**Product**
An open, dry-type isolation power transformer for machine and site cabinets. It turns a 400 V supply into an isolated 30 V supply.

**Who needs it**
Panel builders who feed machine tools, lighting, mine equipment and railway gear. They want a unit to bolt down, wire and leave.

**Rating**
- 3.2 kVA without a time limit, 400 V in, 50 Hz
- 30 V ±5% at full load
- No metal path between input and output; at least 12.6 mm of creepage between the windings
- Must survive a short circuit at the output until the cabinet's fuses clear it

**Surroundings**
- Inside a closed cabinet with air up to 40 °C; no fan
- Damp, dust and vibration; bumps of 3 g in any direction
- Winding temperature rise of 100 K at most
- The cabinet gives finger protection and holds the fuses

**Size and mass**
- At most 240 mm wide, 230 mm deep and 250 mm high
- At most 32 kg

**Interfaces**
- Four M8 bolts into the cabinet floor, tightened with hand tools
- Output: ring lugs for 35 mm² cable, M6 hole, up to 17 mm wide
- Input: ring lugs for up to 6 mm² cable, M6 hole
- Earth: ring lug with a 6.4 mm hole, on bright metal
- Terminals stay visible under covers that come off by hand with 5 to 50 N
- Plastics at the terminals self-extinguishing to UL 94 V-0

**Volume and cost**
- 1,500 a year
- A middle-priced product: it must compete with other industrial units, but not with the cheapest
- Processes and suppliers are open

The designer's answer:

**What the rating asks for**

3,200 VA is 8 A at 400 V and 107 A at 30 V. The input is a matter of many insulated turns, the output of a few heavy ones. Three things set the size: the flux in the core, the heat that still air can carry away, and the 12.6 mm of creepage. The mechanical load case is the 3 g bump. On a 28 kg unit that is 28 × 3 × 9.81 = 824 N, or about 410 N on each of two feet. A bump from the front acts about 110 mm above the floor. With bolts 160 mm apart it also presses one foot down with 824 × 110 / 160 = 567 N, on top of 137 N of weight: about 700 N.

**One coil or two**

A shell core with a single coil on its centre limb has fewer parts. With a limb of 60 × 60 mm and the same copper, that coil grows to about 170 mm square. At 107 mm long its skin is about 0.064 m². With 107 W of copper loss and 12 W/m²K, it would run about 139 K above the air.

Two coils on a two-limb core have about 0.10 m² of skin, which gives about 90 K even if no heat leaves through the core. I take two coils, side by side with their axes level. There is 11 mm of air between them, and a yoke at the front and at the rear.

Putting the primary on one limb and the secondary on the other would make isolation easy. But the leakage flux between the limbs would pull the output voltage down under load. So each limb carries half of both windings, the secondary over the primary, and the halves are joined in series.

**Core and turns**

The core section is 36 × 100 mm, in 1 mm layers of three 0.3 mm sheets. That is 90% iron, or 32.4 cm². With 181 turns in each primary half, 400 / 362 = 1.105 V a turn, which needs 1.54 T at 50 Hz, still short of saturation. A stack packed to 96% iron would run at 1.44 T.

A wound cut core needs matched faces and a band. I use straight strips of 0.3 mm grain-oriented steel. All are 36 mm wide and cropped from slit coil, the long ones pierced as well, and the grain follows the flux in both limbs and yokes. Long and short strips alternate at the corners. The strips can be laid up through finished coils.

**Copper, and the voltage it costs**

The primary is 2.24 mm enamelled wire (3.94 mm², 2.0 A/mm²) in five layers. The secondary is 14 turns a half, of three glass-covered strips in hand: 50 mm², 2.1 A/mm². Warm, the windings have about 0.71 Ω and 5.4 mΩ. The secondary gives 28 × 1.105 = 31 V at no load. It loses 0.4 V to the primary's drop and 0.6 V to its own, which leaves about 29.9 V.

**Keeping the windings apart**

A 1.5 mm aramid barrier runs from cheek to cheek, and both windings stop 6 mm short of the cheeks. The path round the barrier's end is 6 + 1.5 + 6 = 13.5 mm. Aramid margins fill the 6 mm, so the end turns cannot creep into it.

A bare lead that passes a cheek could cut this path to 1.5 + 6 = 7.5 mm. So each lead is insulated from the edge of its winding: the cables by their silicone, the tails by glass sleeves. At the primary's splice a wider sleeve laps 13.5 mm over the sleeve on each side.

Each bobbin is built from 2 mm G10 laminate, routed or sawn: two plates with ears, two plain plates and two cheeks that the ears lock. Flat stock needs no moulding tool. Wedges fix the bobbin on its limb. The tails of the windings cross above the front yoke, where they are crimped and taped.

**A frame that clamps but closes no turn**

Loose sheets hum, so each yoke is squeezed between the 2 mm top of a steel housing and the 3 mm jaw of a foot. Both bear straight on the stack. Four M6 studs pull them together.

The feet are 60 mm tall, which holds the cheeks 24 mm above the floor. Feet of 40 mm would leave 4 mm, and dust there would have to be cleared to keep air moving. That won't do for a unit to bolt down and leave.

A stud that touched steel at both ends could close a turn round part of the yoke. So each runs in a glass-epoxy tube and has an insulating washer under its top nut. One strap under the coils ties the feet together; one strap alone makes no loop through the window. A copper strip earths the core at one place.

Housings, feet, earth post and terminal brackets are laser cut, folded and welded. At a few thousand pieces a year this avoids press tools. It asks for one bend radius a sheet, relieved corners and holes clear of the bends.

**Terminals for very different lugs**

An even pitch of 14.5 mm leaves 12.6 mm between partitions. That suits the input lugs but not a 17 mm output lug. The four partitions beside the output poles therefore move 2.5 mm away from them, three into empty bays and one towards the block's end, which gives 17.6 mm. An empty bay separates neighbouring poles.

The block is moulded in glass-filled PA6 V0. Laser-cut copper bars slide under its spine, and their own screws keep them in. The output bar is 16.8 × 3 mm: 2.1 A/mm², and 3.4 beside its 6.4 mm holes. Two clear polycarbonate covers snap over the partitions.

**Bought parts**

Studs, screws, nuts, washers, the weld nut, crimp lugs, splices, silicone cable, heat-shrink sleeve, glass sleeve and glass tape are standard items.

**Order of assembly**

1. Weld the earth post and brackets to their housings, and the strap between the feet.
2. Build the bobbins, wind each layer with its margins and push the sleeves onto the tails, up to the windings.
3. Join the two coils by their tails; crimp, draw the wider sleeve over the primary's splice, and tape.
4. Lay up the core through the coils, drive the wedges and tuck in the earth strip.
5. Slide on the housings, then fit tubes, studs, base and nuts. Tighten, and weld each foot's tongue to its housing.
6. Dip in varnish and bake, with threads and earth face masked.
7. Fit the block, nuts, bars, lugs, earth tag with its screw, and marker strip; test; snap on the covers and stick on the warning labels.

**Check against the brief**

- Output 30 V ±5%: met by calculation, 31 V at no load and about 29.9 V at full load.
- 3.2 kVA without limit, rise 100 K: to be tested. The skin alone gives about 90 K with the copper at 100 °C, and about 100 K once 40 °C air has warmed it further; with heat leaving through core and frame I expect about 75 K, still to be worked out. I order the laminate in a grade for 155 °C. The test must also be run with dust under the coils.
- No metal path between windings: met; the barrier parts them and no joint links them.
- Creepage 12.6 mm: met on the drawn sizes, but not shown with tolerances. With every lead insulated from the edge of its winding, the path is 6 + 1.5 + 6 = 13.5 mm where leads pass the cheeks too. Under the wider sleeve it is (52 - 25) / 2 = 13.5 mm to the primary's splice. With that sleeve 1 mm off centre only 12.5 mm is left, so it must be longer: 60 mm would give 17.5 mm. The margins and barrier may lose 0.9 mm in all. The path and insulation are still to be tested.
- Short circuit: to be tested. Cheeks, wedges and yokes hold the coils.
- Damp, dust and vibration: to be tested on varnished units.
- 3 g bumps: met by calculation. With all the bending put on the narrow 140 mm top of the web, the moment is 410 × 57 + 700 × 16 = 34,600 Nmm. On a section modulus of 210 mm³ the stress is about 165 MPa, against a yield of 235 MPa.
- Size: met, 210 × 202 × 239.5 mm in 240 × 230 × 250 mm.
- Mass: met, about 28 kg of the 32 allowed: 13 to 14 of core, 9.6 of copper, the rest frame and insulation.
- Four M8 bolts: met, but only with a ring or open spanner. The slots' centres lie 8 mm outside the housing's sides, too close for a socket from above.
- Lugs: met. The widest output lug, 17 mm in 17.6, has only 0.3 mm each side; a 6 mm² M6 lug, about 11 mm wide, sits in a bay 12.6 mm wide.
- Earth: met, by an M6 screw on a tinned tag.
- Covers 5 to 50 N: about 26 N by calculation, to be tested.
- V-0 plastics: specified for block, covers and marker strip, but their grades must be listed V-0 at the thinnest walls, about 1 mm; to be tested for the lugs' heat-shrink sleeves.
- Middle price: not costed; quotes are needed before release.

There is one more weak spot, which stays open: the welded, varnished frame means that a failed coil scraps the unit. Buyers must be asked whether they can live with that; if not, the tongues must be screwed on and the coils varnished apart from the core.

design.py (build123d, millimetres) builds the pieces and their assembly, and ends with product, the parts list, where each made piece names the folder of its shop programs. Its other words: joins: how the copies of a body hold; order: each copy with the way it comes from, and how far; yearly: how many are made in a year; spec: the ratings, loads, sizes and flows of such a product; tools: tool points with their payload; harnesses: wires and cables with their ends, holds and runs, cut to length.

FILE: design.py
"""Dry-type isolation transformer, 3.2 kVA, 400 V to 30 V, with two coils on a two-limb core."""
from collections import namedtuple
from math import radians, tan

from build123d import *

# Rating: each coil carries half of each winding, and the halves are in series
VA, HZ, VOLTS_IN, VOLTS_OUT = 3200, 50, 400, 30
PRIMARY_TURNS, SECONDARY_TURNS = 181, 14
AMPS_IN, AMPS_OUT = VA / VOLTS_IN, round(VA / VOLTS_OUT)  # an open unit: its cabinet holds the fuses, 16 A aM and 125 A gG

# The steel sheets and their bend radii
THIN, THIN_R, THICK, THICK_R, STOUT, STOUT_R = 2, 1, 3, 3, 4, 4

# Core: straight strips along the grain; limbs and yokes take the corners in turn, in layers of three sheets
LIMB, CORE_H, WINDOW_W, WINDOW_L = 36, 100, 72, 118
SHEET_T, LAYER_T, CORE_HOLE, CORE_Z = 0.3, 1, 8.5, 60  # high enough for air to pass under the cheeks
CORE_W, CORE_L = WINDOW_W + 2 * LIMB, WINDOW_L + 2 * LIMB
LIMB_X, YOKE_Y = (WINDOW_W + LIMB) / 2, (WINDOW_L + LIMB) / 2
AXIS_Z, CORE_TOP = CORE_Z + CORE_H / 2, CORE_Z + CORE_H
STRIP_W, STRIP_L, STRIP_H = 15, 12, 24  # the core's earth strip

# Bobbin: four laminate plates and two cheeks, which the plates' ears lock
BOARD, WEDGE_W, WEDGE_ANGLE, PLAY = 2, 20, 30, 0.2
COIL_X = LIMB_X + BOARD / 2
FORMER_W, FORMER_H = LIMB + 3 * BOARD, CORE_H + 2 * (PLAY + BOARD)
FORMER_L, EAR_W, EAR_L = WINDOW_L - 1, 58, 3
CHEEK_W, CHEEK_H, CHEEK_R = 100, 172, 22
SLOT_X, SLOT_W, NOTCH_DEPTH, RELIEF_D = 15, 12, 30, 3
CHEEK_Y = FORMER_L / 2 - EAR_L
COIL_L = 2 * (CHEEK_Y - BOARD)

# Coil: width, height and corner radius over each layer
OVER_FORMER = (FORMER_W, FORMER_H, 0)
OVER_LINER = (FORMER_W + 3, FORMER_H + 3, 3)
OVER_PRIMARY = (70, 137, 19)
OVER_BARRIER = (73, 140, 20.5)
OVER_SECONDARY = (97, 166, 39)
WRAP_T, RIDGE, LAPS, LAP_W = 1, 0.3, 17, 5
MARGIN = 6  # 13.5 mm of creepage round the barrier's end
WINDING_L = COIL_L - 2 * MARGIN

# Cross leads, the windings' own tails: conductor, crimp splice, place from the coil's centre, and the taping's radius from end to end
Lead = namedtuple("Lead", "wire splice_d splice_l x y z lumps")
PRIMARY = Lead(2.24, 4.4, 25, -SLOT_X, 63.5, 65.5, (4.3, 5.1, 4.6, 5.2, 4.6, 5, 4.6, 5.2, 4.6, 5.1, 4.3))
SECONDARY = Lead(10, 14, 38, SLOT_X, 72, 76.5, (5.6, 6.1, 5.9, 7.5, 7.4, 7.7, 7.4, 7.5, 5.9, 6.1, 5.6))
LEAD_R, LAGGING, SLEEVE_T = 9, 0.7, 0.4
# The wider sleeve over the primary's splice laps 13.5 mm over the sleeve of each tail
SPLICE_SLEEVE = PRIMARY._replace(wire=PRIMARY.splice_d, splice_d=PRIMARY.splice_d + 2 * SLEEVE_T, splice_l=52)

# Frame
HOUSING_W, HOUSING_D, SEAM = 150, 38.5, 0.2
HOUSING_Y = CORE_L / 2 + THIN_R + THIN
HOUSING_Z, HOUSING_TOP = CORE_Z - THICK, CORE_TOP + THIN
WEB_Y = HOUSING_Y - HOUSING_D
FOOT_W, FOOT_Y, FOOT_R = 208, 101, 4
MOUNT_X, MOUNT_Y, MOUNT_SLOT = 83, 80, (16, 9)  # M8 bolts, ISO 273 medium
POST_X, POST_W, POST_L, POST_TOP, EARTH_Y = -63, 18, 34, 196, -81
UPRIGHT_Y = HOUSING_Y - THIN_R
BRACKET_TOP, BRACKET_W, BRACKET_L, TAG_T = 204, 18, 52, 0.5
JAW_W, JAW_Y, JAW_HOLE = 140, 93, 7
TONGUE_W, TONGUE_Y = 50, HOUSING_Y - THIN  # the jaw's tongue is welded to the housing, far from coils and stud tubes
STRAP_W, STRAP_Z = 16, 10

# Terminal block, heights from its underside
BAYS, PITCH, POLES = 7, 14.5, (0, 2, 4, 6)
BLOCK_L, BLOCK_D, BLOCK_H, BLOCK_Y = 136, 36, 34, 65
WALL, PARTITION, RIB_W, CORNER_R, DRAFT = 2, 2.6, 3.4, 0.8, 1
PLINTH_H, RECESS, PAD_H, GUSSET_X, GUSSET_H, FIXING_X = 7, 1, 4, 57, 28, 63
SEAT_Z, NUT_FLOOR, POCKET_W, SPINE = 18, 5.5, 12.2, 2.4
NOSE_Y, NOSE_Z = 18.3, 32
# The output bays' partitions stand off the even pitch: 17.6 clear for 35 mm2 M6 lugs, DIN 46234 and 46235
WIDEN = 2.5
BAR_W, BAR_L, BAR_T, SCREW_Y = 11.8, 34, 3, 10
MARKER_W, MARKER_T = 5, 1
COVER_D, COVER_T, COVER_H, BARB, BARB_W, ARM_L = 40, 1.5, 6, 0.8, 3, 13
LIP_Y, BARB_Z = COVER_D / 2 - COVER_T, NOSE_Z - BLOCK_H
BARB_Y = LIP_Y - (COVER_H - COVER_T + BARB_Z) * tan(radians(DRAFT))
SHORT_COVER, LONG_COVER = (-55, -3), (0, 58)  # each is symmetric about its catches, so it fits either way round
BAY_X = [(i - (BAYS - 1) / 2) * PITCH for i in range(BAYS)]
POLE_X = [BAY_X[i] for i in POLES]
POLE_W = [PITCH + 2 * WIDEN] * 2 + [PITCH] * 2
OUTPUT_X, INPUT_X = POLE_X[:2], POLE_X[2:]
PARTITION_X = [x + side * w / 2 for x, w in zip(POLE_X, POLE_W) for side in (-1, 1)]
ROW_L, ROW_X = BAYS * PITCH + WIDEN, -WIDEN / 2
BAR_Z = BRACKET_TOP + SEAT_Z
BAR_TOP = BAR_Z + BAR_T

# Angled crimp lugs of the coils' leads, from the screw; they hang behind the block, inside the frame
Lug = namedtuple("Lug", "w t nose barrel reach drop")
OUTPUT_LUG, INPUT_LUG = Lug(17, 3.5, 7.5, 12, 16, 17), Lug(10, 1.5, 6, 5.5, 13, 17)
LUG_R, LUG_NECK, CRIMP_L, CUFF_L = 2, 3, 11, 4

# Labels and fasteners
LABEL_T, SIGN_SIDE, NOTICE, NOTICE_X, NOTICE_Z = 0.2, 38, (34, 23), -53, 146
M4_CLEAR, M6_CLEAR, M6_CLOSE = 4.5, 6.6, 6.4
M6_AF, NUT_H, WASHER_D, WASHER_T, SPRING_T, SMALL_WASHER_T = 10, 5.2, 12, 1.6, 0.5, 0.8
BOLT_L, CONICAL_D, CONICAL_T, WELD_NUT_H = 16, 14, 1.5, 5
STUD_L, STUD_END, INSULATOR_D, INSULATOR_T = 125, 2.5, 20, 1.5
TUBE_D, TUBE_WALL, TUBE_L = 8, 0.8, CORE_H + 1.5
TOP_NUT_Z = HOUSING_TOP + INSULATOR_T + WASHER_T

ON_FLOOR = (Align.CENTER, Align.CENTER, Align.MIN)
HANGING = (Align.CENTER, Align.CENTER, Align.MAX)
STUD_HOLES = [(x, -YOKE_Y) for x in (-LIMB_X, LIMB_X)]


def core_stack(length, first):
    """Strips along x: short ones span the window, and from the height first on, every other layer runs through both corners."""
    with BuildPart() as corners:
        with BuildSketch(), GridLocations(length + LIMB, 0, 2, 1):
            Rectangle(LIMB, LIMB)
            Circle(CORE_HOLE / 2, mode=Mode.SUBTRACT)
        extrude(amount=LAYER_T)
    with BuildPart() as stack:
        Box(length, LIMB, CORE_H, align=ON_FLOOR)
        with Locations([(0, 0, z) for z in range(first, CORE_H, 2 * LAYER_T)]):
            add(corners.part)
    return stack.part


def make_core_limb():
    return core_stack(WINDOW_L, LAYER_T)


def make_core_yoke():
    with BuildPart() as yoke:
        add(core_stack(WINDOW_W, 0))
        with Locations((-CORE_W / 2, 0, 0), (-CORE_W / 2, 0, STRIP_H)):  # two sheets are cropped short for the earth strip
            Box(2 * STRIP_L + PLAY, LIMB, SHEET_T, align=ON_FLOOR, mode=Mode.SUBTRACT)
    return yoke.part


def make_core_earth_strip():
    """Earths the core once: one leg is tucked between the sheets, the other clamped on the foot's bare jaw."""
    back = -1.5 * SHEET_T
    with BuildPart() as strip:
        extrude(bent(Plane.YZ, [(STRIP_L, 0), (back, 0), (back, STRIP_H), (STRIP_L, STRIP_H)], SHEET_T, SHEET_T), STRIP_W / 2, both=True)
    return strip.part


def make_tie_strap():  # welded between the feet, under the coils; it earths the rear frame
    with BuildPart() as strap:
        Box(STRAP_W, 2 * WEB_Y, THICK)
    return strap.part


def make_cheek():
    with BuildPart() as cheek:
        with BuildSketch():
            RectangleRounded(CHEEK_W, CHEEK_H, CHEEK_R)
            Rectangle(FORMER_W + PLAY, FORMER_H + PLAY, mode=Mode.SUBTRACT)
            with GridLocations(FORMER_W - RELIEF_D / 2, FORMER_H - RELIEF_D / 2, 2, 2):
                Circle(RELIEF_D / 2, mode=Mode.SUBTRACT)  # corner reliefs
            with Locations((0, CHEEK_H / 2)):  # the leads leave by this notch
                RectangleRounded(2 * SLOT_X + SLOT_W, 2 * NOTCH_DEPTH, BOARD, mode=Mode.SUBTRACT)
        extrude(amount=BOARD / 2, both=True)
    return cheek.part


def make_ear_plate():
    with BuildPart() as plate:
        with BuildSketch():
            Rectangle(FORMER_W, FORMER_L)
            with GridLocations(0, FORMER_L - EAR_L, 1, 2):
                Rectangle(EAR_W, EAR_L)
            with GridLocations(FORMER_W + RELIEF_D / 2, 2 * CHEEK_Y - RELIEF_D / 2, 2, 2):
                Circle(RELIEF_D / 2, mode=Mode.SUBTRACT)  # corner reliefs
        extrude(amount=BOARD / 2, both=True)
    return plate.part


def make_side_plate():
    with BuildPart() as plate:
        Box(FORMER_H - 2 * BOARD, FORMER_L, BOARD)
    return plate.part


def make_wedge():  # driven in with a drift, bevel first; it packs the bobbin on its limb
    end, nose = FORMER_L / 2, BOARD / tan(radians(WEDGE_ANGLE))
    with BuildPart() as wedge:
        with BuildSketch(Plane.YZ):
            Polygon((-end, -BOARD / 2), (end - nose, -BOARD / 2), (end, BOARD / 2), (-end, BOARD / 2), align=None)
        extrude(amount=WEDGE_W / 2, both=True)
    return wedge.part


def grown(outline, t):
    w, h, r = outline
    return w + 2 * t, h + 2 * t, r + t


def layer(inside, outside, length):
    """One layer of a coil, about z; y is up in the product."""
    with BuildPart() as tube:
        with BuildSketch():
            RectangleRounded(*outside)
            if inside[2]:
                RectangleRounded(*inside, mode=Mode.SUBTRACT)
            else:
                Rectangle(*inside[:2], mode=Mode.SUBTRACT)
        extrude(amount=length / 2, both=True)
    return tube.part


def margin(inside, outside, x):
    """Strip that is run on with each layer, between winding and cheek, and cut back where the lead passes."""
    with BuildPart() as spacer:
        add(layer(inside, outside, MARGIN))
        with Locations((x, outside[1] / 2)):
            Box(SLOT_W, outside[1] - inside[1] - 2 * LAGGING, MARGIN, mode=Mode.SUBTRACT)
    return spacer.part


def make_liner():
    return layer(OVER_FORMER, OVER_LINER, COIL_L)


def along_lead(d, *corners):
    """A round section swept along a cross lead, which starts along z."""
    with BuildPart() as run:
        with BuildLine():
            FilletPolyline(corners, radius=LEAD_R)
        with BuildSketch(Plane(corners[0])):
            Circle(d / 2)
        sweep()
    return run.part


def tail(lead, side):
    """The end of the last turn, bent out through the cheek to meet the other coil's half way."""
    return along_lead(lead.wire, (lead.x, lead.z, 0), (lead.x, lead.z, lead.y), (lead.x - side * (COIL_X - PLAY), lead.z, lead.y))


def make_primary_winding(side):
    with BuildPart() as winding:
        add(layer(OVER_LINER, OVER_PRIMARY, WINDING_L))
        add(tail(PRIMARY, side))
    return winding.part


def make_inner_margin():
    return margin(OVER_LINER, OVER_PRIMARY, PRIMARY.x)


def make_barrier():
    return layer(OVER_PRIMARY, OVER_BARRIER, COIL_L)


def make_secondary_winding(side):
    with BuildPart() as winding:
        add(layer(OVER_BARRIER, OVER_SECONDARY, WINDING_L))
        add(tail(SECONDARY, side))  # three strips, 9.7 over their rounded corners, drawn as one round bundle
    return winding.part


def make_outer_margin():
    return margin(OVER_BARRIER, OVER_SECONDARY, SECONDARY.x)


def make_binding():  # its ridges have square edges, which the varnish rounds
    """The outer wrap of glass tape, from cheek to cheek; each lap stands as a ridge."""
    lap = layer(OVER_SECONDARY, grown(OVER_SECONDARY, WRAP_T), LAP_W)
    with BuildPart() as binding:
        add(layer(OVER_SECONDARY, grown(OVER_SECONDARY, WRAP_T - RIDGE), COIL_L))
        with Locations([(0, 0, (i - (LAPS - 1) / 2) * COIL_L / LAPS) for i in range(LAPS)]):
            add(lap)
    return binding.part


def make_splice(lead):  # drawn as sold, without the die's marks
    with BuildPart() as splice:
        with BuildSketch(Plane.YZ), Locations((0, lead.y)):
            Circle(lead.splice_d / 2)
            Circle(lead.wire / 2, mode=Mode.SUBTRACT)
        extrude(amount=lead.splice_l / 2, both=True)
    return splice.part


def make_tail_sleeve(lead):
    """Insulates a tail from the edge of its winding to the splice."""
    corners = [(-COIL_X, 0, WINDING_L / 2), (-COIL_X, 0, lead.y), (-lead.splice_l / 2, 0, lead.y)]
    with BuildPart() as sleeve:
        add(along_lead(lead.wire + 2 * SLEEVE_T, *corners))
        add(along_lead(lead.wire, *corners), mode=Mode.SUBTRACT)
    return sleeve.part


def make_taping(lead):  # the lumps of hand taping are drawn round and even
    """Glass tape from winding to winding, over two sleeved tails and their splice; the varnish sets it hard."""
    corners = [(-COIL_X, 0, WINDING_L / 2), (-COIL_X, 0, lead.y), (COIL_X, 0, lead.y), (COIL_X, 0, WINDING_L / 2)]
    end, steps = COIL_X - LEAD_R - 1, len(lead.lumps) - 1
    skin = [(end * (2 * i / steps - 1), r) for i, r in enumerate(lead.lumps)]
    with BuildPart() as taping:
        with BuildSketch(Plane.XY.offset(lead.y)):
            with BuildLine():
                Spline(skin, tangents=[(1, 0), (1, 0)])
                Polyline(skin[0], (-end, 0), (end, 0), skin[-1])
            make_face()
        revolve(axis=Axis((0, 0, lead.y), (1, 0, 0)))
        add(along_lead(2 * lead.lumps[0] + PLAY, *corners))
        add(along_lead(lead.wire + 2 * SLEEVE_T, *corners), mode=Mode.SUBTRACT)
        add(make_splice(lead), mode=Mode.SUBTRACT)
    return taping.part


def bent(plane, middle_line, t, r):
    """The section of a bent sheet."""
    with BuildSketch(plane) as section:
        with BuildLine():
            FilletPolyline(middle_line, radius=r + t / 2)
        trace(line_width=t)
    return section.sketch


def make_housing():
    """Covers a yoke; its top is the upper jaw of the core clamp."""
    x, y, z = (HOUSING_W - THIN) / 2, THIN / 2 - HOUSING_Y, HOUSING_TOP - THIN / 2
    bend = THIN + THIN_R
    with BuildPart() as housing:
        walls = [(-x, -WEB_Y), (-x, y), (x, y), (x, -WEB_Y)]
        extrude(bent(Plane.XY.offset(HOUSING_Z), walls, THIN, THIN_R), HOUSING_TOP - bend - HOUSING_Z, dir=(0, 0, 1))
        extrude(bent(Plane.YZ, [(y, AXIS_Z), (y, z), (-WEB_Y, z)], THIN, THIN_R), HOUSING_W / 2 - bend, both=True)
        with Locations((0, -WEB_Y - (HOUSING_D - bend) / 2, CORE_TOP)):  # laps the sides; notched corners
            Box(HOUSING_W, HOUSING_D - bend, THIN, align=ON_FLOOR)
            with Locations((-x, 0, -SEAM), (x, 0, -SEAM)):
                Box(THIN, HOUSING_D - bend, bend, align=HANGING)
        with Locations(Plane.XY.offset(HOUSING_TOP)), Locations(STUD_HOLES):
            Hole(CORE_HOLE / 2)
    return housing.part


def make_foot():
    """A channel: sole, tapered web, and the lower jaw of the core clamp."""
    y, z, bend = -WEB_Y - THICK / 2, CORE_Z - THICK / 2, THICK + THICK_R
    with BuildPart() as foot:
        channel = [(-FOOT_Y, THICK / 2), (y, THICK / 2), (y, z), (-JAW_Y, z)]
        extrude(bent(Plane.YZ, channel, THICK, THICK_R), FOOT_W / 2, both=True)
        with BuildSketch(Plane.XZ):
            Polygon((0, 0), (FOOT_W / 2, 0), (FOOT_W / 2, bend), (JAW_W / 2, CORE_Z - bend),
                    (JAW_W / 2, CORE_Z), (0, CORE_Z), align=None)
            mirror(about=Plane.YZ)
        extrude(amount=FOOT_Y, mode=Mode.INTERSECT)
        fillet(foot.edges().filter_by(Axis.Z).group_by(Axis.Y)[0], FOOT_R)
        with Locations((0, -JAW_Y, z)):
            Box(TONGUE_W, 2 * (TONGUE_Y - JAW_Y), THICK)
        with BuildSketch():
            with Locations((-MOUNT_X, -MOUNT_Y), (MOUNT_X, -MOUNT_Y)):
                SlotOverall(*MOUNT_SLOT, rotation=90)
        extrude(amount=THICK, mode=Mode.SUBTRACT)
        with Locations(Plane.XY.offset(CORE_Z)), Locations(STUD_HOLES):
            Hole(JAW_HOLE / 2, THICK)
    return foot.part


def make_earth_post():
    y, z = STOUT / 2 - UPRIGHT_Y, POST_TOP - STOUT / 2
    with BuildPart() as post:
        extrude(bent(Plane.YZ, [(y, HOUSING_TOP), (y, z), (POST_L - UPRIGHT_Y, z)], STOUT, STOUT_R), POST_W / 2, both=True)
        fillet(post.edges().filter_by(Axis.Z).group_by(Axis.Y)[-1], POST_W / 2 - 1)
        with Locations((0, EARTH_Y, POST_TOP)):
            Hole(M6_CLEAR / 2)  # clears the screw, and locates the weld nut
    return post.part


def make_earth_tag():
    """The bright face that the earth lug sits on, about its hole."""
    front, back = STOUT + STOUT_R - UPRIGHT_Y - EARTH_Y, POST_L - UPRIGHT_Y - EARTH_Y
    with BuildPart() as tag:
        with BuildSketch() as outline:
            with Locations((0, (front + back) / 2)):
                Rectangle(POST_W, back - front)
            fillet(outline.vertices().group_by(Axis.Y)[-1], POST_W / 2 - 1)
            Circle(M6_CLOSE / 2, mode=Mode.SUBTRACT)
        extrude(amount=TAG_T)
    return tag.part


def make_bracket():
    """An angle under each end of the terminal block; the leads rise between the two."""
    y, z = UPRIGHT_Y - STOUT / 2, BRACKET_TOP - STOUT / 2
    with BuildPart() as bracket:
        extrude(bent(Plane.YZ, [(y, HOUSING_TOP), (y, z), (UPRIGHT_Y - BRACKET_L, z)], STOUT, STOUT_R), BRACKET_W / 2, both=True)
        fillet(bracket.edges().filter_by(Axis.Z).group_by(Axis.Y)[0], FOOT_R)
        with Locations((0, BLOCK_Y, BRACKET_TOP)):
            Hole(4 / 2)  # M4
    return bracket.part


def block_coring():  # hollows under the bays, and windows that open the spine for the bars
    with BuildPart() as coring:
        for x in BAY_X:
            with BuildSketch(), Locations((x, 0)):
                Rectangle(POCKET_W, BLOCK_D - 2 * (RECESS + WALL))
            extrude(amount=(NUT_FLOOR if x in POLE_X else SEAT_Z) - WALL, taper=DRAFT)
        for x, w in zip(POLE_X, POLE_W):
            with BuildSketch(), Locations((x, 0)):
                Rectangle(w - 1.5, SPINE + 0.8)
            extrude(amount=SEAT_Z + BAR_T + 2 * PLAY, taper=DRAFT)
    return coring.part


def partition():
    """A wall between two bays, with a nose at each side for the cover."""
    with BuildPart() as wall:
        with BuildSketch():
            Rectangle(PARTITION, COVER_D)
        extrude(amount=BLOCK_H, taper=DRAFT)
        with BuildSketch(Plane.YZ):
            Polygon((0, NOSE_Z), (NOSE_Y, NOSE_Z), (NOSE_Y - 0.1, NOSE_Z + 0.6), (NOSE_Y - BARB, BLOCK_H), (0, BLOCK_H), align=None)
            mirror(about=Plane.YZ)
        extrude(amount=PARTITION, both=True, mode=Mode.INTERSECT)
        with BuildSketch():
            Rectangle(PARTITION, BLOCK_D)
        extrude(amount=BLOCK_H, taper=DRAFT)
    return wall.part


def make_terminal_block():
    nuts = [(x, side * SCREW_Y) for x in POLE_X for side in SIDES]
    with BuildPart() as block:
        with BuildSketch():
            Rectangle(BLOCK_L, BLOCK_D)
        extrude(amount=GUSSET_H, taper=DRAFT)
        with BuildSketch(Plane.XZ):  # plinth and sloping ends
            Polygon((0, 0), (BLOCK_L / 2, 0), (BLOCK_L / 2, PLINTH_H), (GUSSET_X, GUSSET_H), (0, GUSSET_H), align=None)
            mirror(about=Plane.YZ)
            with Locations((ROW_X, PLINTH_H)):
                Rectangle(ROW_L, GUSSET_H, align=(Align.CENTER, Align.MIN), mode=Mode.SUBTRACT)
        extrude(amount=BLOCK_D, both=True, mode=Mode.INTERSECT)
        with BuildSketch(Plane.XY.offset(PAD_H)), Locations((ROW_X, 0)), GridLocations(ROW_L + BLOCK_D + 1, 0, 2, 1):
            Rectangle(BLOCK_D, BLOCK_D - 2 * PARTITION)  # wells for the fixing screws
        extrude(amount=GUSSET_H, taper=-DRAFT, mode=Mode.SUBTRACT)
        with BuildSketch():
            with Locations((ROW_X, 0)):
                Rectangle(ROW_L, BLOCK_D - 2 * RECESS)
            with GridLocations(PITCH, 0, BAYS + 1, 1):  # ribs between the sunken panels
                Rectangle(RIB_W, BLOCK_D)
        extrude(amount=SEAT_Z, taper=DRAFT)
        with BuildSketch(Plane.XY.offset(SEAT_Z)), Locations((ROW_X, 0)):  # the spine holds the bars down
            Rectangle(ROW_L, SPINE)
        extrude(amount=BLOCK_H - SEAT_Z, taper=DRAFT)
        wall = partition()
        with Locations((PARTITION_X[0], 0), (PARTITION_X[-1], 0)):
            add(wall)
        with Locations([(x, 0) for x in PARTITION_X[1:-1]]):
            add(wall.split(Plane.XY.offset(SEAT_Z)))
        with BuildSketch(Plane.XY.offset(SEAT_Z)), Locations(nuts):
            RectangleRounded(POCKET_W, M6_AF + 2 * PLAY, CORNER_R)  # pockets that keep the nuts from turning
        extrude(amount=NUT_FLOOR - SEAT_Z, taper=DRAFT, mode=Mode.SUBTRACT)
        with BuildSketch(Plane.XY.offset(NUT_FLOOR)), Locations(nuts), GridLocations(0, M6_AF - 1, 1, 2):
            Rectangle(WALL / 2, WALL)  # ribs that hold a loose nut up to its screw
        extrude(amount=SEAT_Z - NUT_H - 2 * PLAY - NUT_FLOOR, taper=DRAFT)
        add(block_coring(), mode=Mode.SUBTRACT)
        with Locations((ROW_X, 0, BLOCK_H)):
            Box(ROW_L, MARKER_W + 2 * PLAY, MARKER_T + PLAY, align=HANGING, mode=Mode.SUBTRACT)
        with GridLocations(2 * FIXING_X, 0, 2, 1):
            Hole(M4_CLEAR / 2)
    return block.part


def cover_catches(span):
    """The outermost partitions under a cover."""
    under = [x for x in PARTITION_X if span[0] < x < span[1]]
    return under[0], under[-1]


def cover(span):
    """Barbs on the lips' sprung ends snap under the partitions' noses, and slope so that it pulls off; ribs stop it lengthwise."""
    first, last = cover_catches(span)
    with BuildPart() as lid:
        with BuildSketch(Plane.XY.offset(COVER_T - COVER_H)), Locations((sum(span) / 2, 0)):
            Rectangle(span[1] - span[0], COVER_D)
        extrude(amount=COVER_H, taper=DRAFT)
        fillet(lid.edges().filter_by(Axis.X).group_by(Axis.Z)[-1], CORNER_R)
        with BuildSketch(Plane.XY.offset(COVER_T - COVER_H)):
            Rectangle(BLOCK_L, 2 * LIP_Y)
        extrude(amount=COVER_H - COVER_T, taper=DRAFT, mode=Mode.SUBTRACT)
        with BuildSketch(Plane.YZ.offset(first), Plane.YZ.offset(last)):
            Polygon((BARB_Y, BARB_Z), (BARB_Y - BARB, BARB_Z - BARB), (LIP_Y, COVER_T - COVER_H), (LIP_Y + BARB, BARB_Z), align=None)
            mirror(about=Plane.YZ)
        extrude(amount=BARB_W / 2, both=True)
        with BuildSketch(), Locations((first + WALL, 0), (last - WALL, 0)), GridLocations(0, 3 * SCREW_Y, 1, 2):
            Rectangle(WALL, WALL)
        extrude(amount=-COVER_T, taper=DRAFT)
        add(cover_windows(span), mode=Mode.SUBTRACT)
    return lid.part


def cover_windows(span):  # slits that free the lips' ends as springs, and let the mould form the barbs
    with BuildPart() as windows:
        for catch, side in zip(cover_catches(span), SIDES):
            with BuildSketch(Plane.YZ.offset(catch - side * ARM_L)):
                Polygon((BARB_Y, BARB_Z), (BARB_Y + 0.1, COVER_T), (BARB_Y - 1.3, COVER_T), (BARB_Y - 1, BARB_Z - 1), align=None)
                mirror(about=Plane.YZ)
            extrude(amount=2 * ARM_L, dir=(side, 0, 0))
    return windows.part


def make_short_cover():
    return cover(SHORT_COVER)


def make_long_cover():
    return cover(LONG_COVER)


def make_contact_bar():
    with BuildPart() as bar:
        with BuildSketch():
            RectangleRounded(BAR_W, BAR_L, BAR_T / 2)
            with GridLocations(0, 2 * SCREW_Y, 1, 2):
                Circle(M6_CLOSE / 2, mode=Mode.SUBTRACT)  # for M6 lugs
        extrude(amount=BAR_T)
    return bar.part


def make_output_bar():  # 2.1 A/mm2, and 3.4 beside its holes
    with BuildPart() as bar:
        with BuildSketch() as outline:
            Rectangle(BAR_W + 2 * WIDEN, BAR_L)
            chamfer(outline.vertices(), WIDEN)
            with GridLocations(0, 2 * SCREW_Y, 1, 2):
                Circle(M6_CLOSE / 2, mode=Mode.SUBTRACT)  # for M6 lugs
        extrude(amount=BAR_T)
    return bar.part


def make_marker_strip():  # self-adhesive
    with BuildPart() as strip:
        Box(ROW_L - 4 * PLAY, MARKER_W, MARKER_T, align=ON_FLOOR)
    return strip.part


def make_shock_label():
    with BuildPart() as label:
        with BuildSketch() as outline:
            Triangle(a=SIGN_SIDE, b=SIGN_SIDE, c=SIGN_SIDE)
            fillet(outline.vertices(), 1.5)
        extrude(amount=LABEL_T)
    return label.part


def make_heat_label():
    with BuildPart() as label:
        Box(*NOTICE, LABEL_T, align=ON_FLOOR)
    return label.part


def ring(outside, bore, height):
    with BuildPart() as part:
        Cylinder(outside / 2, height, align=ON_FLOOR)
        Hole(bore / 2)
    return part.part


def make_stud_tube():  # keeps the stud from shorting the sheets
    return ring(TUBE_D, TUBE_D - 2 * TUBE_WALL, TUBE_L)


def make_insulating_washer():  # every stud is insulated from the housing, or it would close a turn round part of the yoke
    return ring(INSULATOR_D, M6_CLOSE, INSULATOR_T)


def lug_body(lug, start, drop, cover):
    """Bent palm, neck and barrel of an angled lug, grown by a cover."""
    w, t, neck = lug.w + 2 * cover, lug.t + 2 * cover, -LUG_R - 0.5
    with BuildPart() as body:
        with BuildSketch(Plane((0, lug.reach, neck))):
            Rectangle(w, t)
        with BuildSketch(Plane((0, lug.reach, neck - LUG_NECK))):
            Circle(lug.barrel / 2 + cover)
        loft()
        extrude(body.faces().sort_by(Axis.Z)[0], drop + neck - LUG_NECK)
        line = [(start, lug.t / 2), (lug.reach, lug.t / 2), (lug.reach, neck)]
        extrude(bent(Plane.YZ, line, t, LUG_R - cover), w / 2, both=True)
    return body.part


def make_lug(lug):  # drawn solid, as crimped on its lead
    with BuildPart() as part:
        add(lug_body(lug, -lug.nose, lug.drop, 0))
        fillet(part.edges().filter_by(Axis.Z).group_by(Axis.Y)[0], lug.w / 3)
        Hole(M6_CLOSE / 2)
    return part.part


def make_sleeve(lug):  # covers a lug from under the cover's lip to the lead's insulation
    start = LIP_Y - SCREW_Y
    with BuildPart() as sleeve:
        add(lug_body(lug, start, lug.drop + CUFF_L, LAGGING))
        add(lug_body(lug, start, lug.drop + CUFF_L, 0), mode=Mode.SUBTRACT)
    return sleeve.part


def make_stud():
    with BuildPart() as stud:
        Cylinder(3, STUD_L, align=HANGING)
    return stud.part


def make_nut():
    with BuildPart() as nut:
        with BuildSketch():
            RegularPolygon(M6_AF / 2, 6, major_radius=False)
        extrude(amount=NUT_H)
        Hole(3)
    return nut.part


def make_earth_nut():
    with BuildPart() as nut:
        Box(M6_AF, M6_AF, WELD_NUT_H, align=HANGING)
        Hole(3)
    return nut.part


def make_bolt():
    with BuildPart() as screw:
        with BuildSketch():
            RegularPolygon(M6_AF / 2, 6, major_radius=False)
        extrude(amount=4)
        Cylinder(3, BOLT_L, align=HANGING)
    return screw.part


def make_pan_screw(d, length, head_h):
    with BuildPart() as screw:
        Cylinder(d, head_h, align=ON_FLOOR)
        fillet(screw.edges().sort_by(Axis.Z)[-1], head_h / 2)
        Cylinder(d / 2, length, align=HANGING)
        with Locations(Pos(Z=head_h), Pos(Z=head_h) * Rot(Z=90)):
            Box(d, d / 5, head_h, mode=Mode.SUBTRACT)
    return screw.part


# Places
ENDS = [Rot(Z=0), Rot(Z=180)]
COILS = [Pos(x, 0, AXIS_Z) for x in (-COIL_X, COIL_X)]
UPRIGHT = Rot(X=90)
SIDES = LEFT, RIGHT = -1, 1
LOWER_LEAD, UPPER_LEAD = (Pos(lead.x, 0, AXIS_Z + lead.z) * UPRIGHT for lead in (PRIMARY, SECONDARY))
STUDS = [end * Pos(*hole) for end in ENDS for hole in STUD_HOLES]
BLOCK = Pos(0, BLOCK_Y, BRACKET_TOP)
EARTH = Pos(POST_X, EARTH_Y, POST_TOP)
OUTPUT_LUGS, INPUT_LUGS = ([Pos(x, BLOCK_Y + SCREW_Y, BAR_TOP) for x in poles] for poles in (OUTPUT_X, INPUT_X))
OUTPUT_CLAMPS, INPUT_CLAMPS = ([Pos(x, BLOCK_Y + y, BAR_TOP + z) for y, z in ((-SCREW_Y, 0), (SCREW_Y, lug.t)) for x in poles]
                               for poles, lug in ((OUTPUT_X, OUTPUT_LUG), (INPUT_X, INPUT_LUG)))

if __name__ == "__main__":
    limb, yoke, housing, foot, bracket = make_core_limb(), make_core_yoke(), make_housing(), make_foot(), make_bracket()
    cheek, ear_plate, side_plate, wedge = make_cheek(), make_ear_plate(), make_side_plate(), make_wedge()
    liner, barrier, binding = make_liner(), make_barrier(), make_binding()
    inner_margin, outer_margin = make_inner_margin(), make_outer_margin()
    primary_sleeve, secondary_sleeve = make_tail_sleeve(PRIMARY), make_tail_sleeve(SECONDARY)
    stud, stud_tube, insulator, nut = make_stud(), make_stud_tube(), make_insulating_washer(), make_nut()
    # The spring washers are curved or conical as sold, and drawn pressed flat
    washer, spring_washer = ring(WASHER_D, M6_CLOSE, WASHER_T), ring(WASHER_D, M6_CLOSE, SPRING_T)
    conical_washer = ring(CONICAL_D, M6_CLOSE, CONICAL_T)
    small_washer, small_spring = ring(9, 4.3, SMALL_WASHER_T), ring(9, 4.3, SPRING_T)
    bar, input_lug, input_sleeve = make_contact_bar(), make_lug(INPUT_LUG), make_sleeve(INPUT_LUG)
    output_bar, output_lug, output_sleeve = make_output_bar(), make_lug(OUTPUT_LUG), make_sleeve(OUTPUT_LUG)
    bolt, terminal_screw, block_screw = make_bolt(), make_pan_screw(6, 14, 4.6), make_pan_screw(4, 10, 3.1)
    margins = [c * Pos(Y=s * (COIL_L - MARGIN) / 2) * UPRIGHT for c in COILS for s in SIDES]
    margins[-1] *= Rot(Y=180)  # at the rear, both secondary leads leave by the inner slots
    assembly = Compound(children=[
        *[end * foot for end in ENDS],  # Foot
        *[end * housing for end in ENDS],  # Housing
        Pos(X=POST_X) * make_earth_post(),  # Earth post-1
        *[Pos(X=s * FIXING_X) * bracket for s in SIDES],  # Bracket
        Pos(Z=STRAP_Z) * make_tie_strap(),  # Tie strap-1
        *[Pos(s * LIMB_X, 0, CORE_Z) * Rot(Z=90) * limb for s in SIDES],  # Core limb
        *[end * Pos(0, -YOKE_Y, CORE_Z) * yoke for end in ENDS],  # Core yoke
        Pos(-CORE_W / 2, -YOKE_Y, CORE_Z + SHEET_T / 2) * Rot(Z=-90) * make_core_earth_strip(),  # Core earth strip-1
        *[c * Pos(Y=s * (COIL_L + BOARD) / 2) * UPRIGHT * cheek for c in COILS for s in SIDES],  # Cheek
        *[c * Pos(Z=s * (FORMER_H - BOARD) / 2) * ear_plate for c in COILS for s in SIDES],  # Ear plate
        *[c * Pos(X=s * (FORMER_W - BOARD) / 2) * Rot(Y=90) * side_plate for c in COILS for s in SIDES],  # Side plate
        *[Pos(s * (CORE_W + BOARD) / 2, 0, AXIS_Z + t * CORE_H / 4) * Rot(Y=s * 90) * wedge for s in SIDES for t in SIDES],  # Wedge
        *[c * UPRIGHT * liner for c in COILS],  # Liner
        COILS[0] * UPRIGHT * make_primary_winding(LEFT),  # Left primary winding-1
        COILS[1] * UPRIGHT * make_primary_winding(RIGHT),  # Right primary winding-1
        *[c * UPRIGHT * barrier for c in COILS],  # Barrier
        COILS[0] * UPRIGHT * make_secondary_winding(LEFT),  # Left secondary winding-1
        COILS[1] * UPRIGHT * make_secondary_winding(RIGHT),  # Right secondary winding-1
        *[c * UPRIGHT * binding for c in COILS],  # Binding
        *[place * inner_margin for place in margins],  # Inner margin
        *[place * outer_margin for place in margins],  # Outer margin
        *[LOWER_LEAD * end * primary_sleeve for end in ENDS],  # Primary sleeve
        *[UPPER_LEAD * end * secondary_sleeve for end in ENDS],  # Secondary sleeve
        LOWER_LEAD * make_splice(PRIMARY),  # Primary splice-1
        LOWER_LEAD * make_splice(SPLICE_SLEEVE),  # Splice sleeve-1
        LOWER_LEAD * make_taping(SPLICE_SLEEVE._replace(wire=PRIMARY.wire)),  # Primary taping-1
        UPPER_LEAD * make_splice(SECONDARY),  # Secondary splice-1
        UPPER_LEAD * make_taping(SECONDARY),  # Secondary taping-1
        *[s * Pos(Z=TOP_NUT_Z + NUT_H + STUD_END) * stud for s in STUDS],  # Stud
        *[s * Pos(Z=CORE_Z) * stud_tube for s in STUDS],  # Stud tube
        *[s * Pos(Z=HOUSING_TOP) * insulator for s in STUDS],  # Insulating washer
        *[s * Pos(Z=TOP_NUT_Z - WASHER_T) * washer for s in STUDS],  # Stud washer
        *[s * Pos(Z=HOUSING_Z - CONICAL_T) * conical_washer for s in STUDS],  # Stud spring washer
        *[s * Pos(Z=z) * nut for z in (TOP_NUT_Z, HOUSING_Z - CONICAL_T - NUT_H) for s in STUDS],  # Stud nut
        BLOCK * make_terminal_block(),  # Terminal block-1
        *[BLOCK * Pos(s * FIXING_X, 0, PAD_H) * small_washer for s in SIDES],  # Block washer
        *[BLOCK * Pos(s * FIXING_X, 0, PAD_H + SMALL_WASHER_T) * small_spring for s in SIDES],  # Block spring washer
        *[BLOCK * Pos(s * FIXING_X, 0, PAD_H + SMALL_WASHER_T + SPRING_T) * block_screw for s in SIDES],  # Block screw
        *[Pos(x, BLOCK_Y + s * SCREW_Y, BAR_Z - NUT_H) * nut for s in SIDES for x in POLE_X],  # Terminal nut
        *[Pos(x, BLOCK_Y, BAR_Z) * output_bar for x in OUTPUT_X],  # Output bar
        *[place * output_lug for place in OUTPUT_LUGS],  # Output lug
        *[place * output_sleeve for place in OUTPUT_LUGS],  # Output sleeve
        *[place * conical_washer for place in OUTPUT_CLAMPS],  # Output spring washer
        *[place * Pos(Z=CONICAL_T) * bolt for place in OUTPUT_CLAMPS],  # Output bolt
        *[Pos(x, BLOCK_Y, BAR_Z) * bar for x in INPUT_X],  # Contact bar
        *[place * input_lug for place in INPUT_LUGS],  # Input lug
        *[place * input_sleeve for place in INPUT_LUGS],  # Input sleeve
        *[place * washer for place in INPUT_CLAMPS],  # Terminal washer
        *[place * Pos(Z=WASHER_T) * spring_washer for place in INPUT_CLAMPS],  # Terminal spring washer
        *[place * Pos(Z=WASHER_T + SPRING_T) * terminal_screw for place in INPUT_CLAMPS],  # Terminal screw
        BLOCK * Pos(ROW_X, 0, BLOCK_H - MARKER_T - PLAY) * make_marker_strip(),  # Marker strip-1
        BLOCK * Pos(Z=BLOCK_H) * make_short_cover(),  # Short cover-1
        BLOCK * Pos(Z=BLOCK_H) * make_long_cover(),  # Long cover-1
        EARTH * Pos(Z=-STOUT) * make_earth_nut(),  # Earth nut-1
        EARTH * make_earth_tag(),  # Earth tag-1
        EARTH * Pos(Z=TAG_T) * washer,  # Earth washer-1
        EARTH * Pos(Z=TAG_T + WASHER_T) * spring_washer,  # Earth spring washer-1
        EARTH * Pos(Z=TAG_T + WASHER_T + SPRING_T) * bolt,  # Earth screw-1
        Pos(0, -HOUSING_Y, AXIS_Z) * UPRIGHT * make_shock_label(),  # Shock label-1
        Pos(NOTICE_X, -HOUSING_Y, NOTICE_Z) * UPRIGHT * make_heat_label(),  # Heat label-1
    ])

RED = "#ad1f1c paint"  # core, coils and frame are dipped and baked as one; the coat is listed piece by piece
MADE = {
    "Foot": ("mild steel S235", RED), "Housing": ("steel DC01", RED), "Tie strap": ("mild steel S235", RED),
    "Earth post": ("mild steel S235", RED), "Bracket": ("mild steel S235", RED),
    "Core limb": ("grain-oriented electrical steel", "steel"), "Core yoke": ("grain-oriented electrical steel", "steel"),
    "Cheek": ("G10 laminate", RED), "Ear plate": ("G10 laminate", RED), "Side plate": ("G10 laminate", RED),
    "Wedge": ("G10 laminate", RED), "Stud tube": ("G10 laminate", "cream plastic"),
    "Liner": ("insulation winding", "cream plastic"), "Barrier": ("insulation winding", RED),
    "Binding": ("insulation winding", RED),
    "Inner margin": ("insulation winding", RED), "Outer margin": ("insulation winding", RED),
    "Left primary winding": ("copper winding", "copper"), "Right primary winding": ("copper winding", "copper"),
    "Left secondary winding": ("copper winding", RED), "Right secondary winding": ("copper winding", RED),
    "Terminal block": ("PA6-GF30 V0", "black plastic"),
    "Contact bar": ("copper ETP", "copper"), "Output bar": ("copper ETP", "copper"),  # bare edges; the faces are tinned
    "Short cover": ("PC V0", "clear"), "Long cover": ("PC V0", "clear"), "Marker strip": ("PC V0", "white plastic"),
    "Earth tag": ("brass C260", "tin"), "Core earth strip": ("copper ETP", "tin"),
    "Shock label": ("polyester film", "yellow plastic"), "Heat label": ("polyester film", "yellow plastic"),
}
pieces = {name: {"folder": name.lower().replace(" ", "_"), "material": material, "finish": finish}
          for name, (material, finish) in MADE.items()}
CONICAL = {"bought": "conical spring washer DIN 6796 M6", "material": "spring steel", "grams": 1.4}
pieces |= {
    "Stud": {"bought": f"ROD M6x{STUD_L}", "finish": RED},
    "Stud nut": {"bought": "ISO4032 M6", "finish": RED},
    "Stud washer": {"bought": "ISO7089 M6", "finish": RED},
    "Stud spring washer": CONICAL | {"finish": RED},
    "Insulating washer": {"bought": "glass-epoxy washer 6.4 x 20 x 1.5", "material": "G10 laminate", "finish": RED, "grams": 0.8},
    "Output bolt": {"bought": f"ISO4017 M6x{BOLT_L}"}, "Output spring washer": CONICAL | {"finish": "zinc steel"},
    "Block screw": {"bought": "ISO7045 M4x10"}, "Block washer": {"bought": "ISO7089 M4"},
    "Block spring washer": {"bought": "DIN137 M4"},
    "Terminal screw": {"bought": "ISO7045 M6x14"}, "Terminal nut": {"bought": "ISO4032 M6"},
    "Terminal washer": {"bought": "ISO7089 M6"}, "Terminal spring washer": {"bought": "DIN137 M6"},
    "Earth screw": {"bought": f"ISO4017 M6x{BOLT_L}"},
    "Earth nut": {"bought": "square weld nut DIN 928 M6", "material": "mild steel S235", "finish": RED, "grams": 2.8,
                  "threads": [{"male": False, "d": 6, "pitch": 1, "from": [0, 0, 0], "to": [0, 0, -WELD_NUT_H]}]},
    "Earth washer": {"bought": "ISO7089 M6"}, "Earth spring washer": {"bought": "DIN137 M6"},
    "Output lug": {"bought": "tubular crimp lug 35 mm2 M6, 90 degrees", "material": "copper", "finish": "tin", "grams": 18},
    "Input lug": {"bought": "tubular crimp lug 4 mm2 M6, 90 degrees", "material": "copper", "finish": "tin", "grams": 3},
    "Output sleeve": {"bought": "adhesive heat-shrink sleeve 19/6", "material": "polyolefin rubber", "finish": "red rubber", "grams": 1.5},
    "Input sleeve": {"bought": "adhesive heat-shrink sleeve 12/4", "material": "polyolefin rubber", "finish": "red rubber", "grams": 0.6},
    "Primary splice": {"bought": "crimp butt splice 4 mm2, solid wire", "material": "copper", "finish": "tin", "grams": 2},
    "Secondary splice": {"bought": "crimp butt splice 50 mm2", "material": "copper", "finish": "tin", "grams": 25},
    "Primary sleeve": {"bought": "acrylic-coated glass sleeve 2.5 mm", "material": "fabric", "finish": RED, "grams": 0.3},
    "Secondary sleeve": {"bought": "acrylic-coated glass sleeve 10 mm", "material": "fabric", "finish": RED, "grams": 1.2},
    "Splice sleeve": {"bought": "acrylic-coated glass sleeve 4.5 mm", "material": "fabric", "finish": RED, "grams": 0.5},
    "Primary taping": {"bought": "woven glass tape 10 mm", "material": "fabric", "finish": RED, "grams": 12},
    "Secondary taping": {"bought": "woven glass tape 10 mm", "material": "fabric", "finish": RED, "grams": 8},
}

HANDS = {1: "Left", 2: "Right"}
UP, DOWN, FRONT, REAR = [0, 0, 1], [0, 0, -1], [0, -1, 0], [0, 1, 0]


def copies(name, last, first=1):
    return [f"{name}-{i}" for i in range(first, last + 1)]


def put(names, way, travel):
    return {"put": names, "from": way, "travel": travel}


def coil_steps(n):
    """The ear plates go through the cheeks on edge and are turned flat; margins and layers are wound on."""
    a, b, x = 2 * n - 1, 2 * n, SIDES[n - 1] * COIL_X
    ears = [{"put": [f"Ear plate-{i}"], "path": [[FORMER_W / 2, 0, -s * EAR_W / 2], [0, -130, 0]],
             "turn": {"at": [x - FORMER_W / 2, 0, AXIS_Z + s * (FORMER_H / 2 - BOARD)], "axis": REAR, "angle": s * 90}}
            for i, s in zip((a, b), SIDES)]
    layers = [[f"Liner-{n}"], copies("Inner margin", b, a), [f"{HANDS[n]} primary winding-1"], [f"Barrier-{n}"],
              copies("Outer margin", b, a), [f"{HANDS[n]} secondary winding-1"], [f"Binding-{n}"]]
    return [{"put": copies("Cheek", b, a)}, *ears, put(copies("Side plate", b, a), FRONT, 130),
            *[{"put": names, "in_place": "wound"} for names in layers],
            *[{"put": [f"{kind} sleeve-{n}"], "in_place": "threaded"} for kind in ("Primary", "Secondary")]]


def varnished(n):
    """What the baked varnish bonds in one coil."""
    pairs = [(f"Liner-{n}", f"{HANDS[n]} primary winding-1"), (f"{HANDS[n]} primary winding-1", f"Barrier-{n}"),
             (f"Barrier-{n}", f"{HANDS[n]} secondary winding-1"), (f"{HANDS[n]} secondary winding-1", f"Binding-{n}")]
    pairs += [(f"{kind} sleeve-{n}", f"{HANDS[n]} {kind.lower()} winding-1") for kind in ("Primary", "Secondary")]
    for i in (2 * n - 1, 2 * n):
        pairs += [(f"{name}-{i}", f"Liner-{n}") for name in ("Ear plate", "Side plate", "Inner margin")]
        pairs += [(f"Outer margin-{i}", f"Barrier-{n}"), (f"Cheek-{i}", f"Inner margin-{i}"),
                  (f"Binding-{n}", f"Outer margin-{i}"),
                  (f"Wedge-{i}", f"Side plate-{3 * n - 2}"), (f"Wedge-{i}", f"Core limb-{n}")]
    return pairs


LUGS = [(f"{kind} lug-{n}", f"{kind} sleeve-{n}") for kind in ("Output", "Input") for n in (1, 2)]

joins = [[*pair, "glue"] for n in (1, 2) for pair in varnished(n)]
joins += [[f"Core limb-{i}", f"Core yoke-{n}", "glue"] for i in (1, 2) for n in (1, 2)]
joins += [[f"Stud tube-{i}", f"Foot-{n}", "glue"] for i, n in enumerate((1, 1, 2, 2), 1)]
joins += [["Core earth strip-1", "Core yoke-1", "glue"]]  # clamped metal to metal before the dip
joins += [["Splice sleeve-1", "Primary splice-1", "glue"]]
for kind, taped in (("Primary", "Splice sleeve-1"), ("Secondary", "Secondary splice-1")):
    joins += [[f"{kind} taping-1", taped, "glue"]]
    joins += [[f"{kind} splice-1", f"{hand} {kind.lower()} winding-1", "crimp"] for hand in HANDS.values()]
# TIG welds make the frame one earthed whole outside the core; no earth path passes a stud or the window
joins += [["Earth post-1", "Housing-1", "weld"]]
joins += [[*pair, "weld"] for n in (1, 2)
          for pair in ((f"Housing-{n}", f"Foot-{n}"), ("Tie strap-1", f"Foot-{n}"), (f"Bracket-{n}", "Housing-2"))]
joins += [["Earth nut-1", "Earth post-1", "weld"],  # projection weld
          ["Short cover-1", "Terminal block-1", "snap"], ["Long cover-1", "Terminal block-1", "snap"],
          ["Marker strip-1", "Terminal block-1", "glue"], *[[*pair, "glue"] for pair in LUGS],
          ["Shock label-1", "Housing-1", "glue"], ["Heat label-1", "Housing-1", "glue"]]

order = [
    {"group": "front frame", "steps": [{"put": ["Earth post-1"]}, put(["Earth nut-1"], DOWN, 40), put(["Housing-1"], DOWN, 20)]},
    {"group": "rear frame", "steps": [{"put": ["Housing-2"]}, put(copies("Bracket", 2), UP, 20)]},
    # The base is welded on a jig that pins its stud holes
    {"group": "base", "steps": [{"put": copies("Foot", 2)}, put(["Tie strap-1"], DOWN, 20)]},
    *[{"group": f"coil {n}", "steps": coil_steps(n)} for n in (1, 2)],
    *[{"group": f"lug {n}", "steps": [{"put": [lug]}, {"put": [sleeve], "in_place": "threaded"}]} for n, (lug, sleeve) in enumerate(LUGS, 1)],
    # The loose coils are crimped together and taped before the core goes in, the secondary first, with the thin primary tails bent clear
    {"put": ["@coil 1"]}, put(["Primary splice-1", "Secondary splice-1"], [1, 0, 0], 30), put(["@coil 2"], [1, 0, 0], 60),
    {"put": ["Splice sleeve-1"], "in_place": "threaded"},  # it waits on one tail until the splice is crimped
    *[{"put": [f"{kind} taping-1"], "in_place": "wound"} for kind in ("Secondary", "Primary")],
    # Limbs and yokes are laid up together, layer by layer
    put(copies("Core limb", 2), FRONT, CORE_L), put(["Core yoke-1"], FRONT, 50), put(["Core yoke-2"], REAR, 50),
    put(copies("Wedge", 4), FRONT, CORE_L), put(["Core earth strip-1"], [-1, 0, 0], 30),
    put(["@front frame"], FRONT, 60), put(["@rear frame"], REAR, 60),
    put(copies("Stud tube", 4), DOWN, 140), put(copies("Stud", 4), DOWN, 150),  # with the unit on its side
    *[{"put": [f"{name}-{i}" for i in pair], "path": [[0, 0, lift], [side * 60, 0, 0]]}
      for name, lift in (("Insulating washer", 11), ("Stud washer", 10), ("Stud nut", 8))
      for pair, side in (((1, 4), LEFT), ((2, 3), RIGHT))],
    put(["@base"], DOWN, 50),  # its tongues are welded to the housings once the nuts are tight
    *[{"put": names, "path": [[0, 0, -10], [HOUSING_W, 0, 0]]} for names in (copies("Stud spring washer", 4), copies("Stud nut", 8, 5))],
    put(["Terminal block-1"], UP, 30),
    *[put(copies(name, 2), UP, 40) for name in ("Block washer", "Block spring washer", "Block screw")],
    put(copies("Terminal nut", 8), UP, 30), put(copies("Output bar", 2) + copies("Contact bar", 2), FRONT, 40),
    *[put([f"@lug {n}"], UP, 40) for n in (1, 2, 3, 4)],
    *[put(copies(name, 4), UP, 30)
      for name in ("Output spring washer", "Output bolt", "Terminal washer", "Terminal spring washer", "Terminal screw")],
    *[put([f"{name}-1"], UP, 20) for name in ("Earth tag", "Earth washer", "Earth spring washer", "Earth screw",
                                              "Marker strip", "Short cover", "Long cover")],
    put(["Shock label-1", "Heat label-1"], FRONT, 20),
]


def terminal_lead(kind, n, via, holds=None):
    """From the start of a winding, through a rear cheek and under the block, to its crimp lug."""
    letter, side, bar, poles, lug, x, height, wire, amps = TERMINAL_LEADS[kind]
    coil = {"on": f"{HANDS[n]} {kind.lower()} winding-1", "by": "lead", "out": REAR,
            "at": [SIDES[n - 1] * x, WINDING_L / 2, AXIS_Z + height]}
    end = {"on": f"{bar}-{n}", "drawn": f"{side} lug-{n}", "by": "ring M6", "out": DOWN, "fitted_in_place": True,
           "at": [poles[n - 1], BLOCK_Y + SCREW_Y + lug.reach, BAR_TOP - lug.drop + CRIMP_L]}
    return {"name": f"Lead {letter}{n}", "ends": {"coil": coil, "lug": end}, "holds": holds or {},
            "after": "@lug 4",  # it is brazed to the first turn before winding, and only dressed at this step
            "runs": [{"via": ["coil", *via, "lug"], "dressed": True}], "wires": [[f"{letter}{n}", "coil.1", "lug.1", wire, amps]]}


TERMINAL_LEADS = {
    "Secondary": ("S", "Output", "Output bar", OUTPUT_X, OUTPUT_LUG, COIL_X - SLOT_X, 76, "35 mm2 red silicone 600 V", AMPS_OUT),
    "Primary": ("L", "Input", "Contact bar", INPUT_X, INPUT_LUG, COIL_X + SLOT_X, 60, "4 mm2 red silicone 600 V", AMPS_IN)}
BRACE = {"brace": {"by": "tape", "on": "Housing-2", "at": [-35, 66, HOUSING_TOP + 3], "along": [1, 0, 0]}}

product = {
    "name": "Dry-type isolation transformer, 3.2 kVA, 400 V to 30 V",
    "yearly": 1500, "pieces": pieces, "joins": joins, "order": order,
    "harnesses": [
        terminal_lead("Secondary", 1, [61, [-42, 82, 192]]),
        terminal_lead("Secondary", 2, [92, [18, 76, 186]]),
        terminal_lead("Primary", 1, [47, "brace", 104, [0, 72, 166], [20, 88, 172], [17, 90, 195]], BRACE),
        terminal_lead("Primary", 2, [80, [54, 70, 180], [44, 87, 197]])],
    "spec": {"volts": VOLTS_IN, "amps": AMPS_IN, "hz": HZ, "watts": VA, "watts_lost": 120,
             "ka": 0.3,  # drawn from the supply with the output shorted
             "cooling": "AN", "ip": 0, "grams": 28000, "size": [210, 202, 240],
             "swap": {"pull": UP, "grip": "Housing-1", "release": "four M8 bolts", "live": False, "tools": True},
             "mates": [["Foot-1", f"holes {2 * MOUNT_X}"], ["Foot-2", f"holes {2 * MOUNT_X}"], ["Earth nut-1", "M6"],
                       *[[screw, "stud M6"] for screw in ["Earth screw-1", *copies("Output bolt", 2), *copies("Terminal screw", 2)]]]},
}
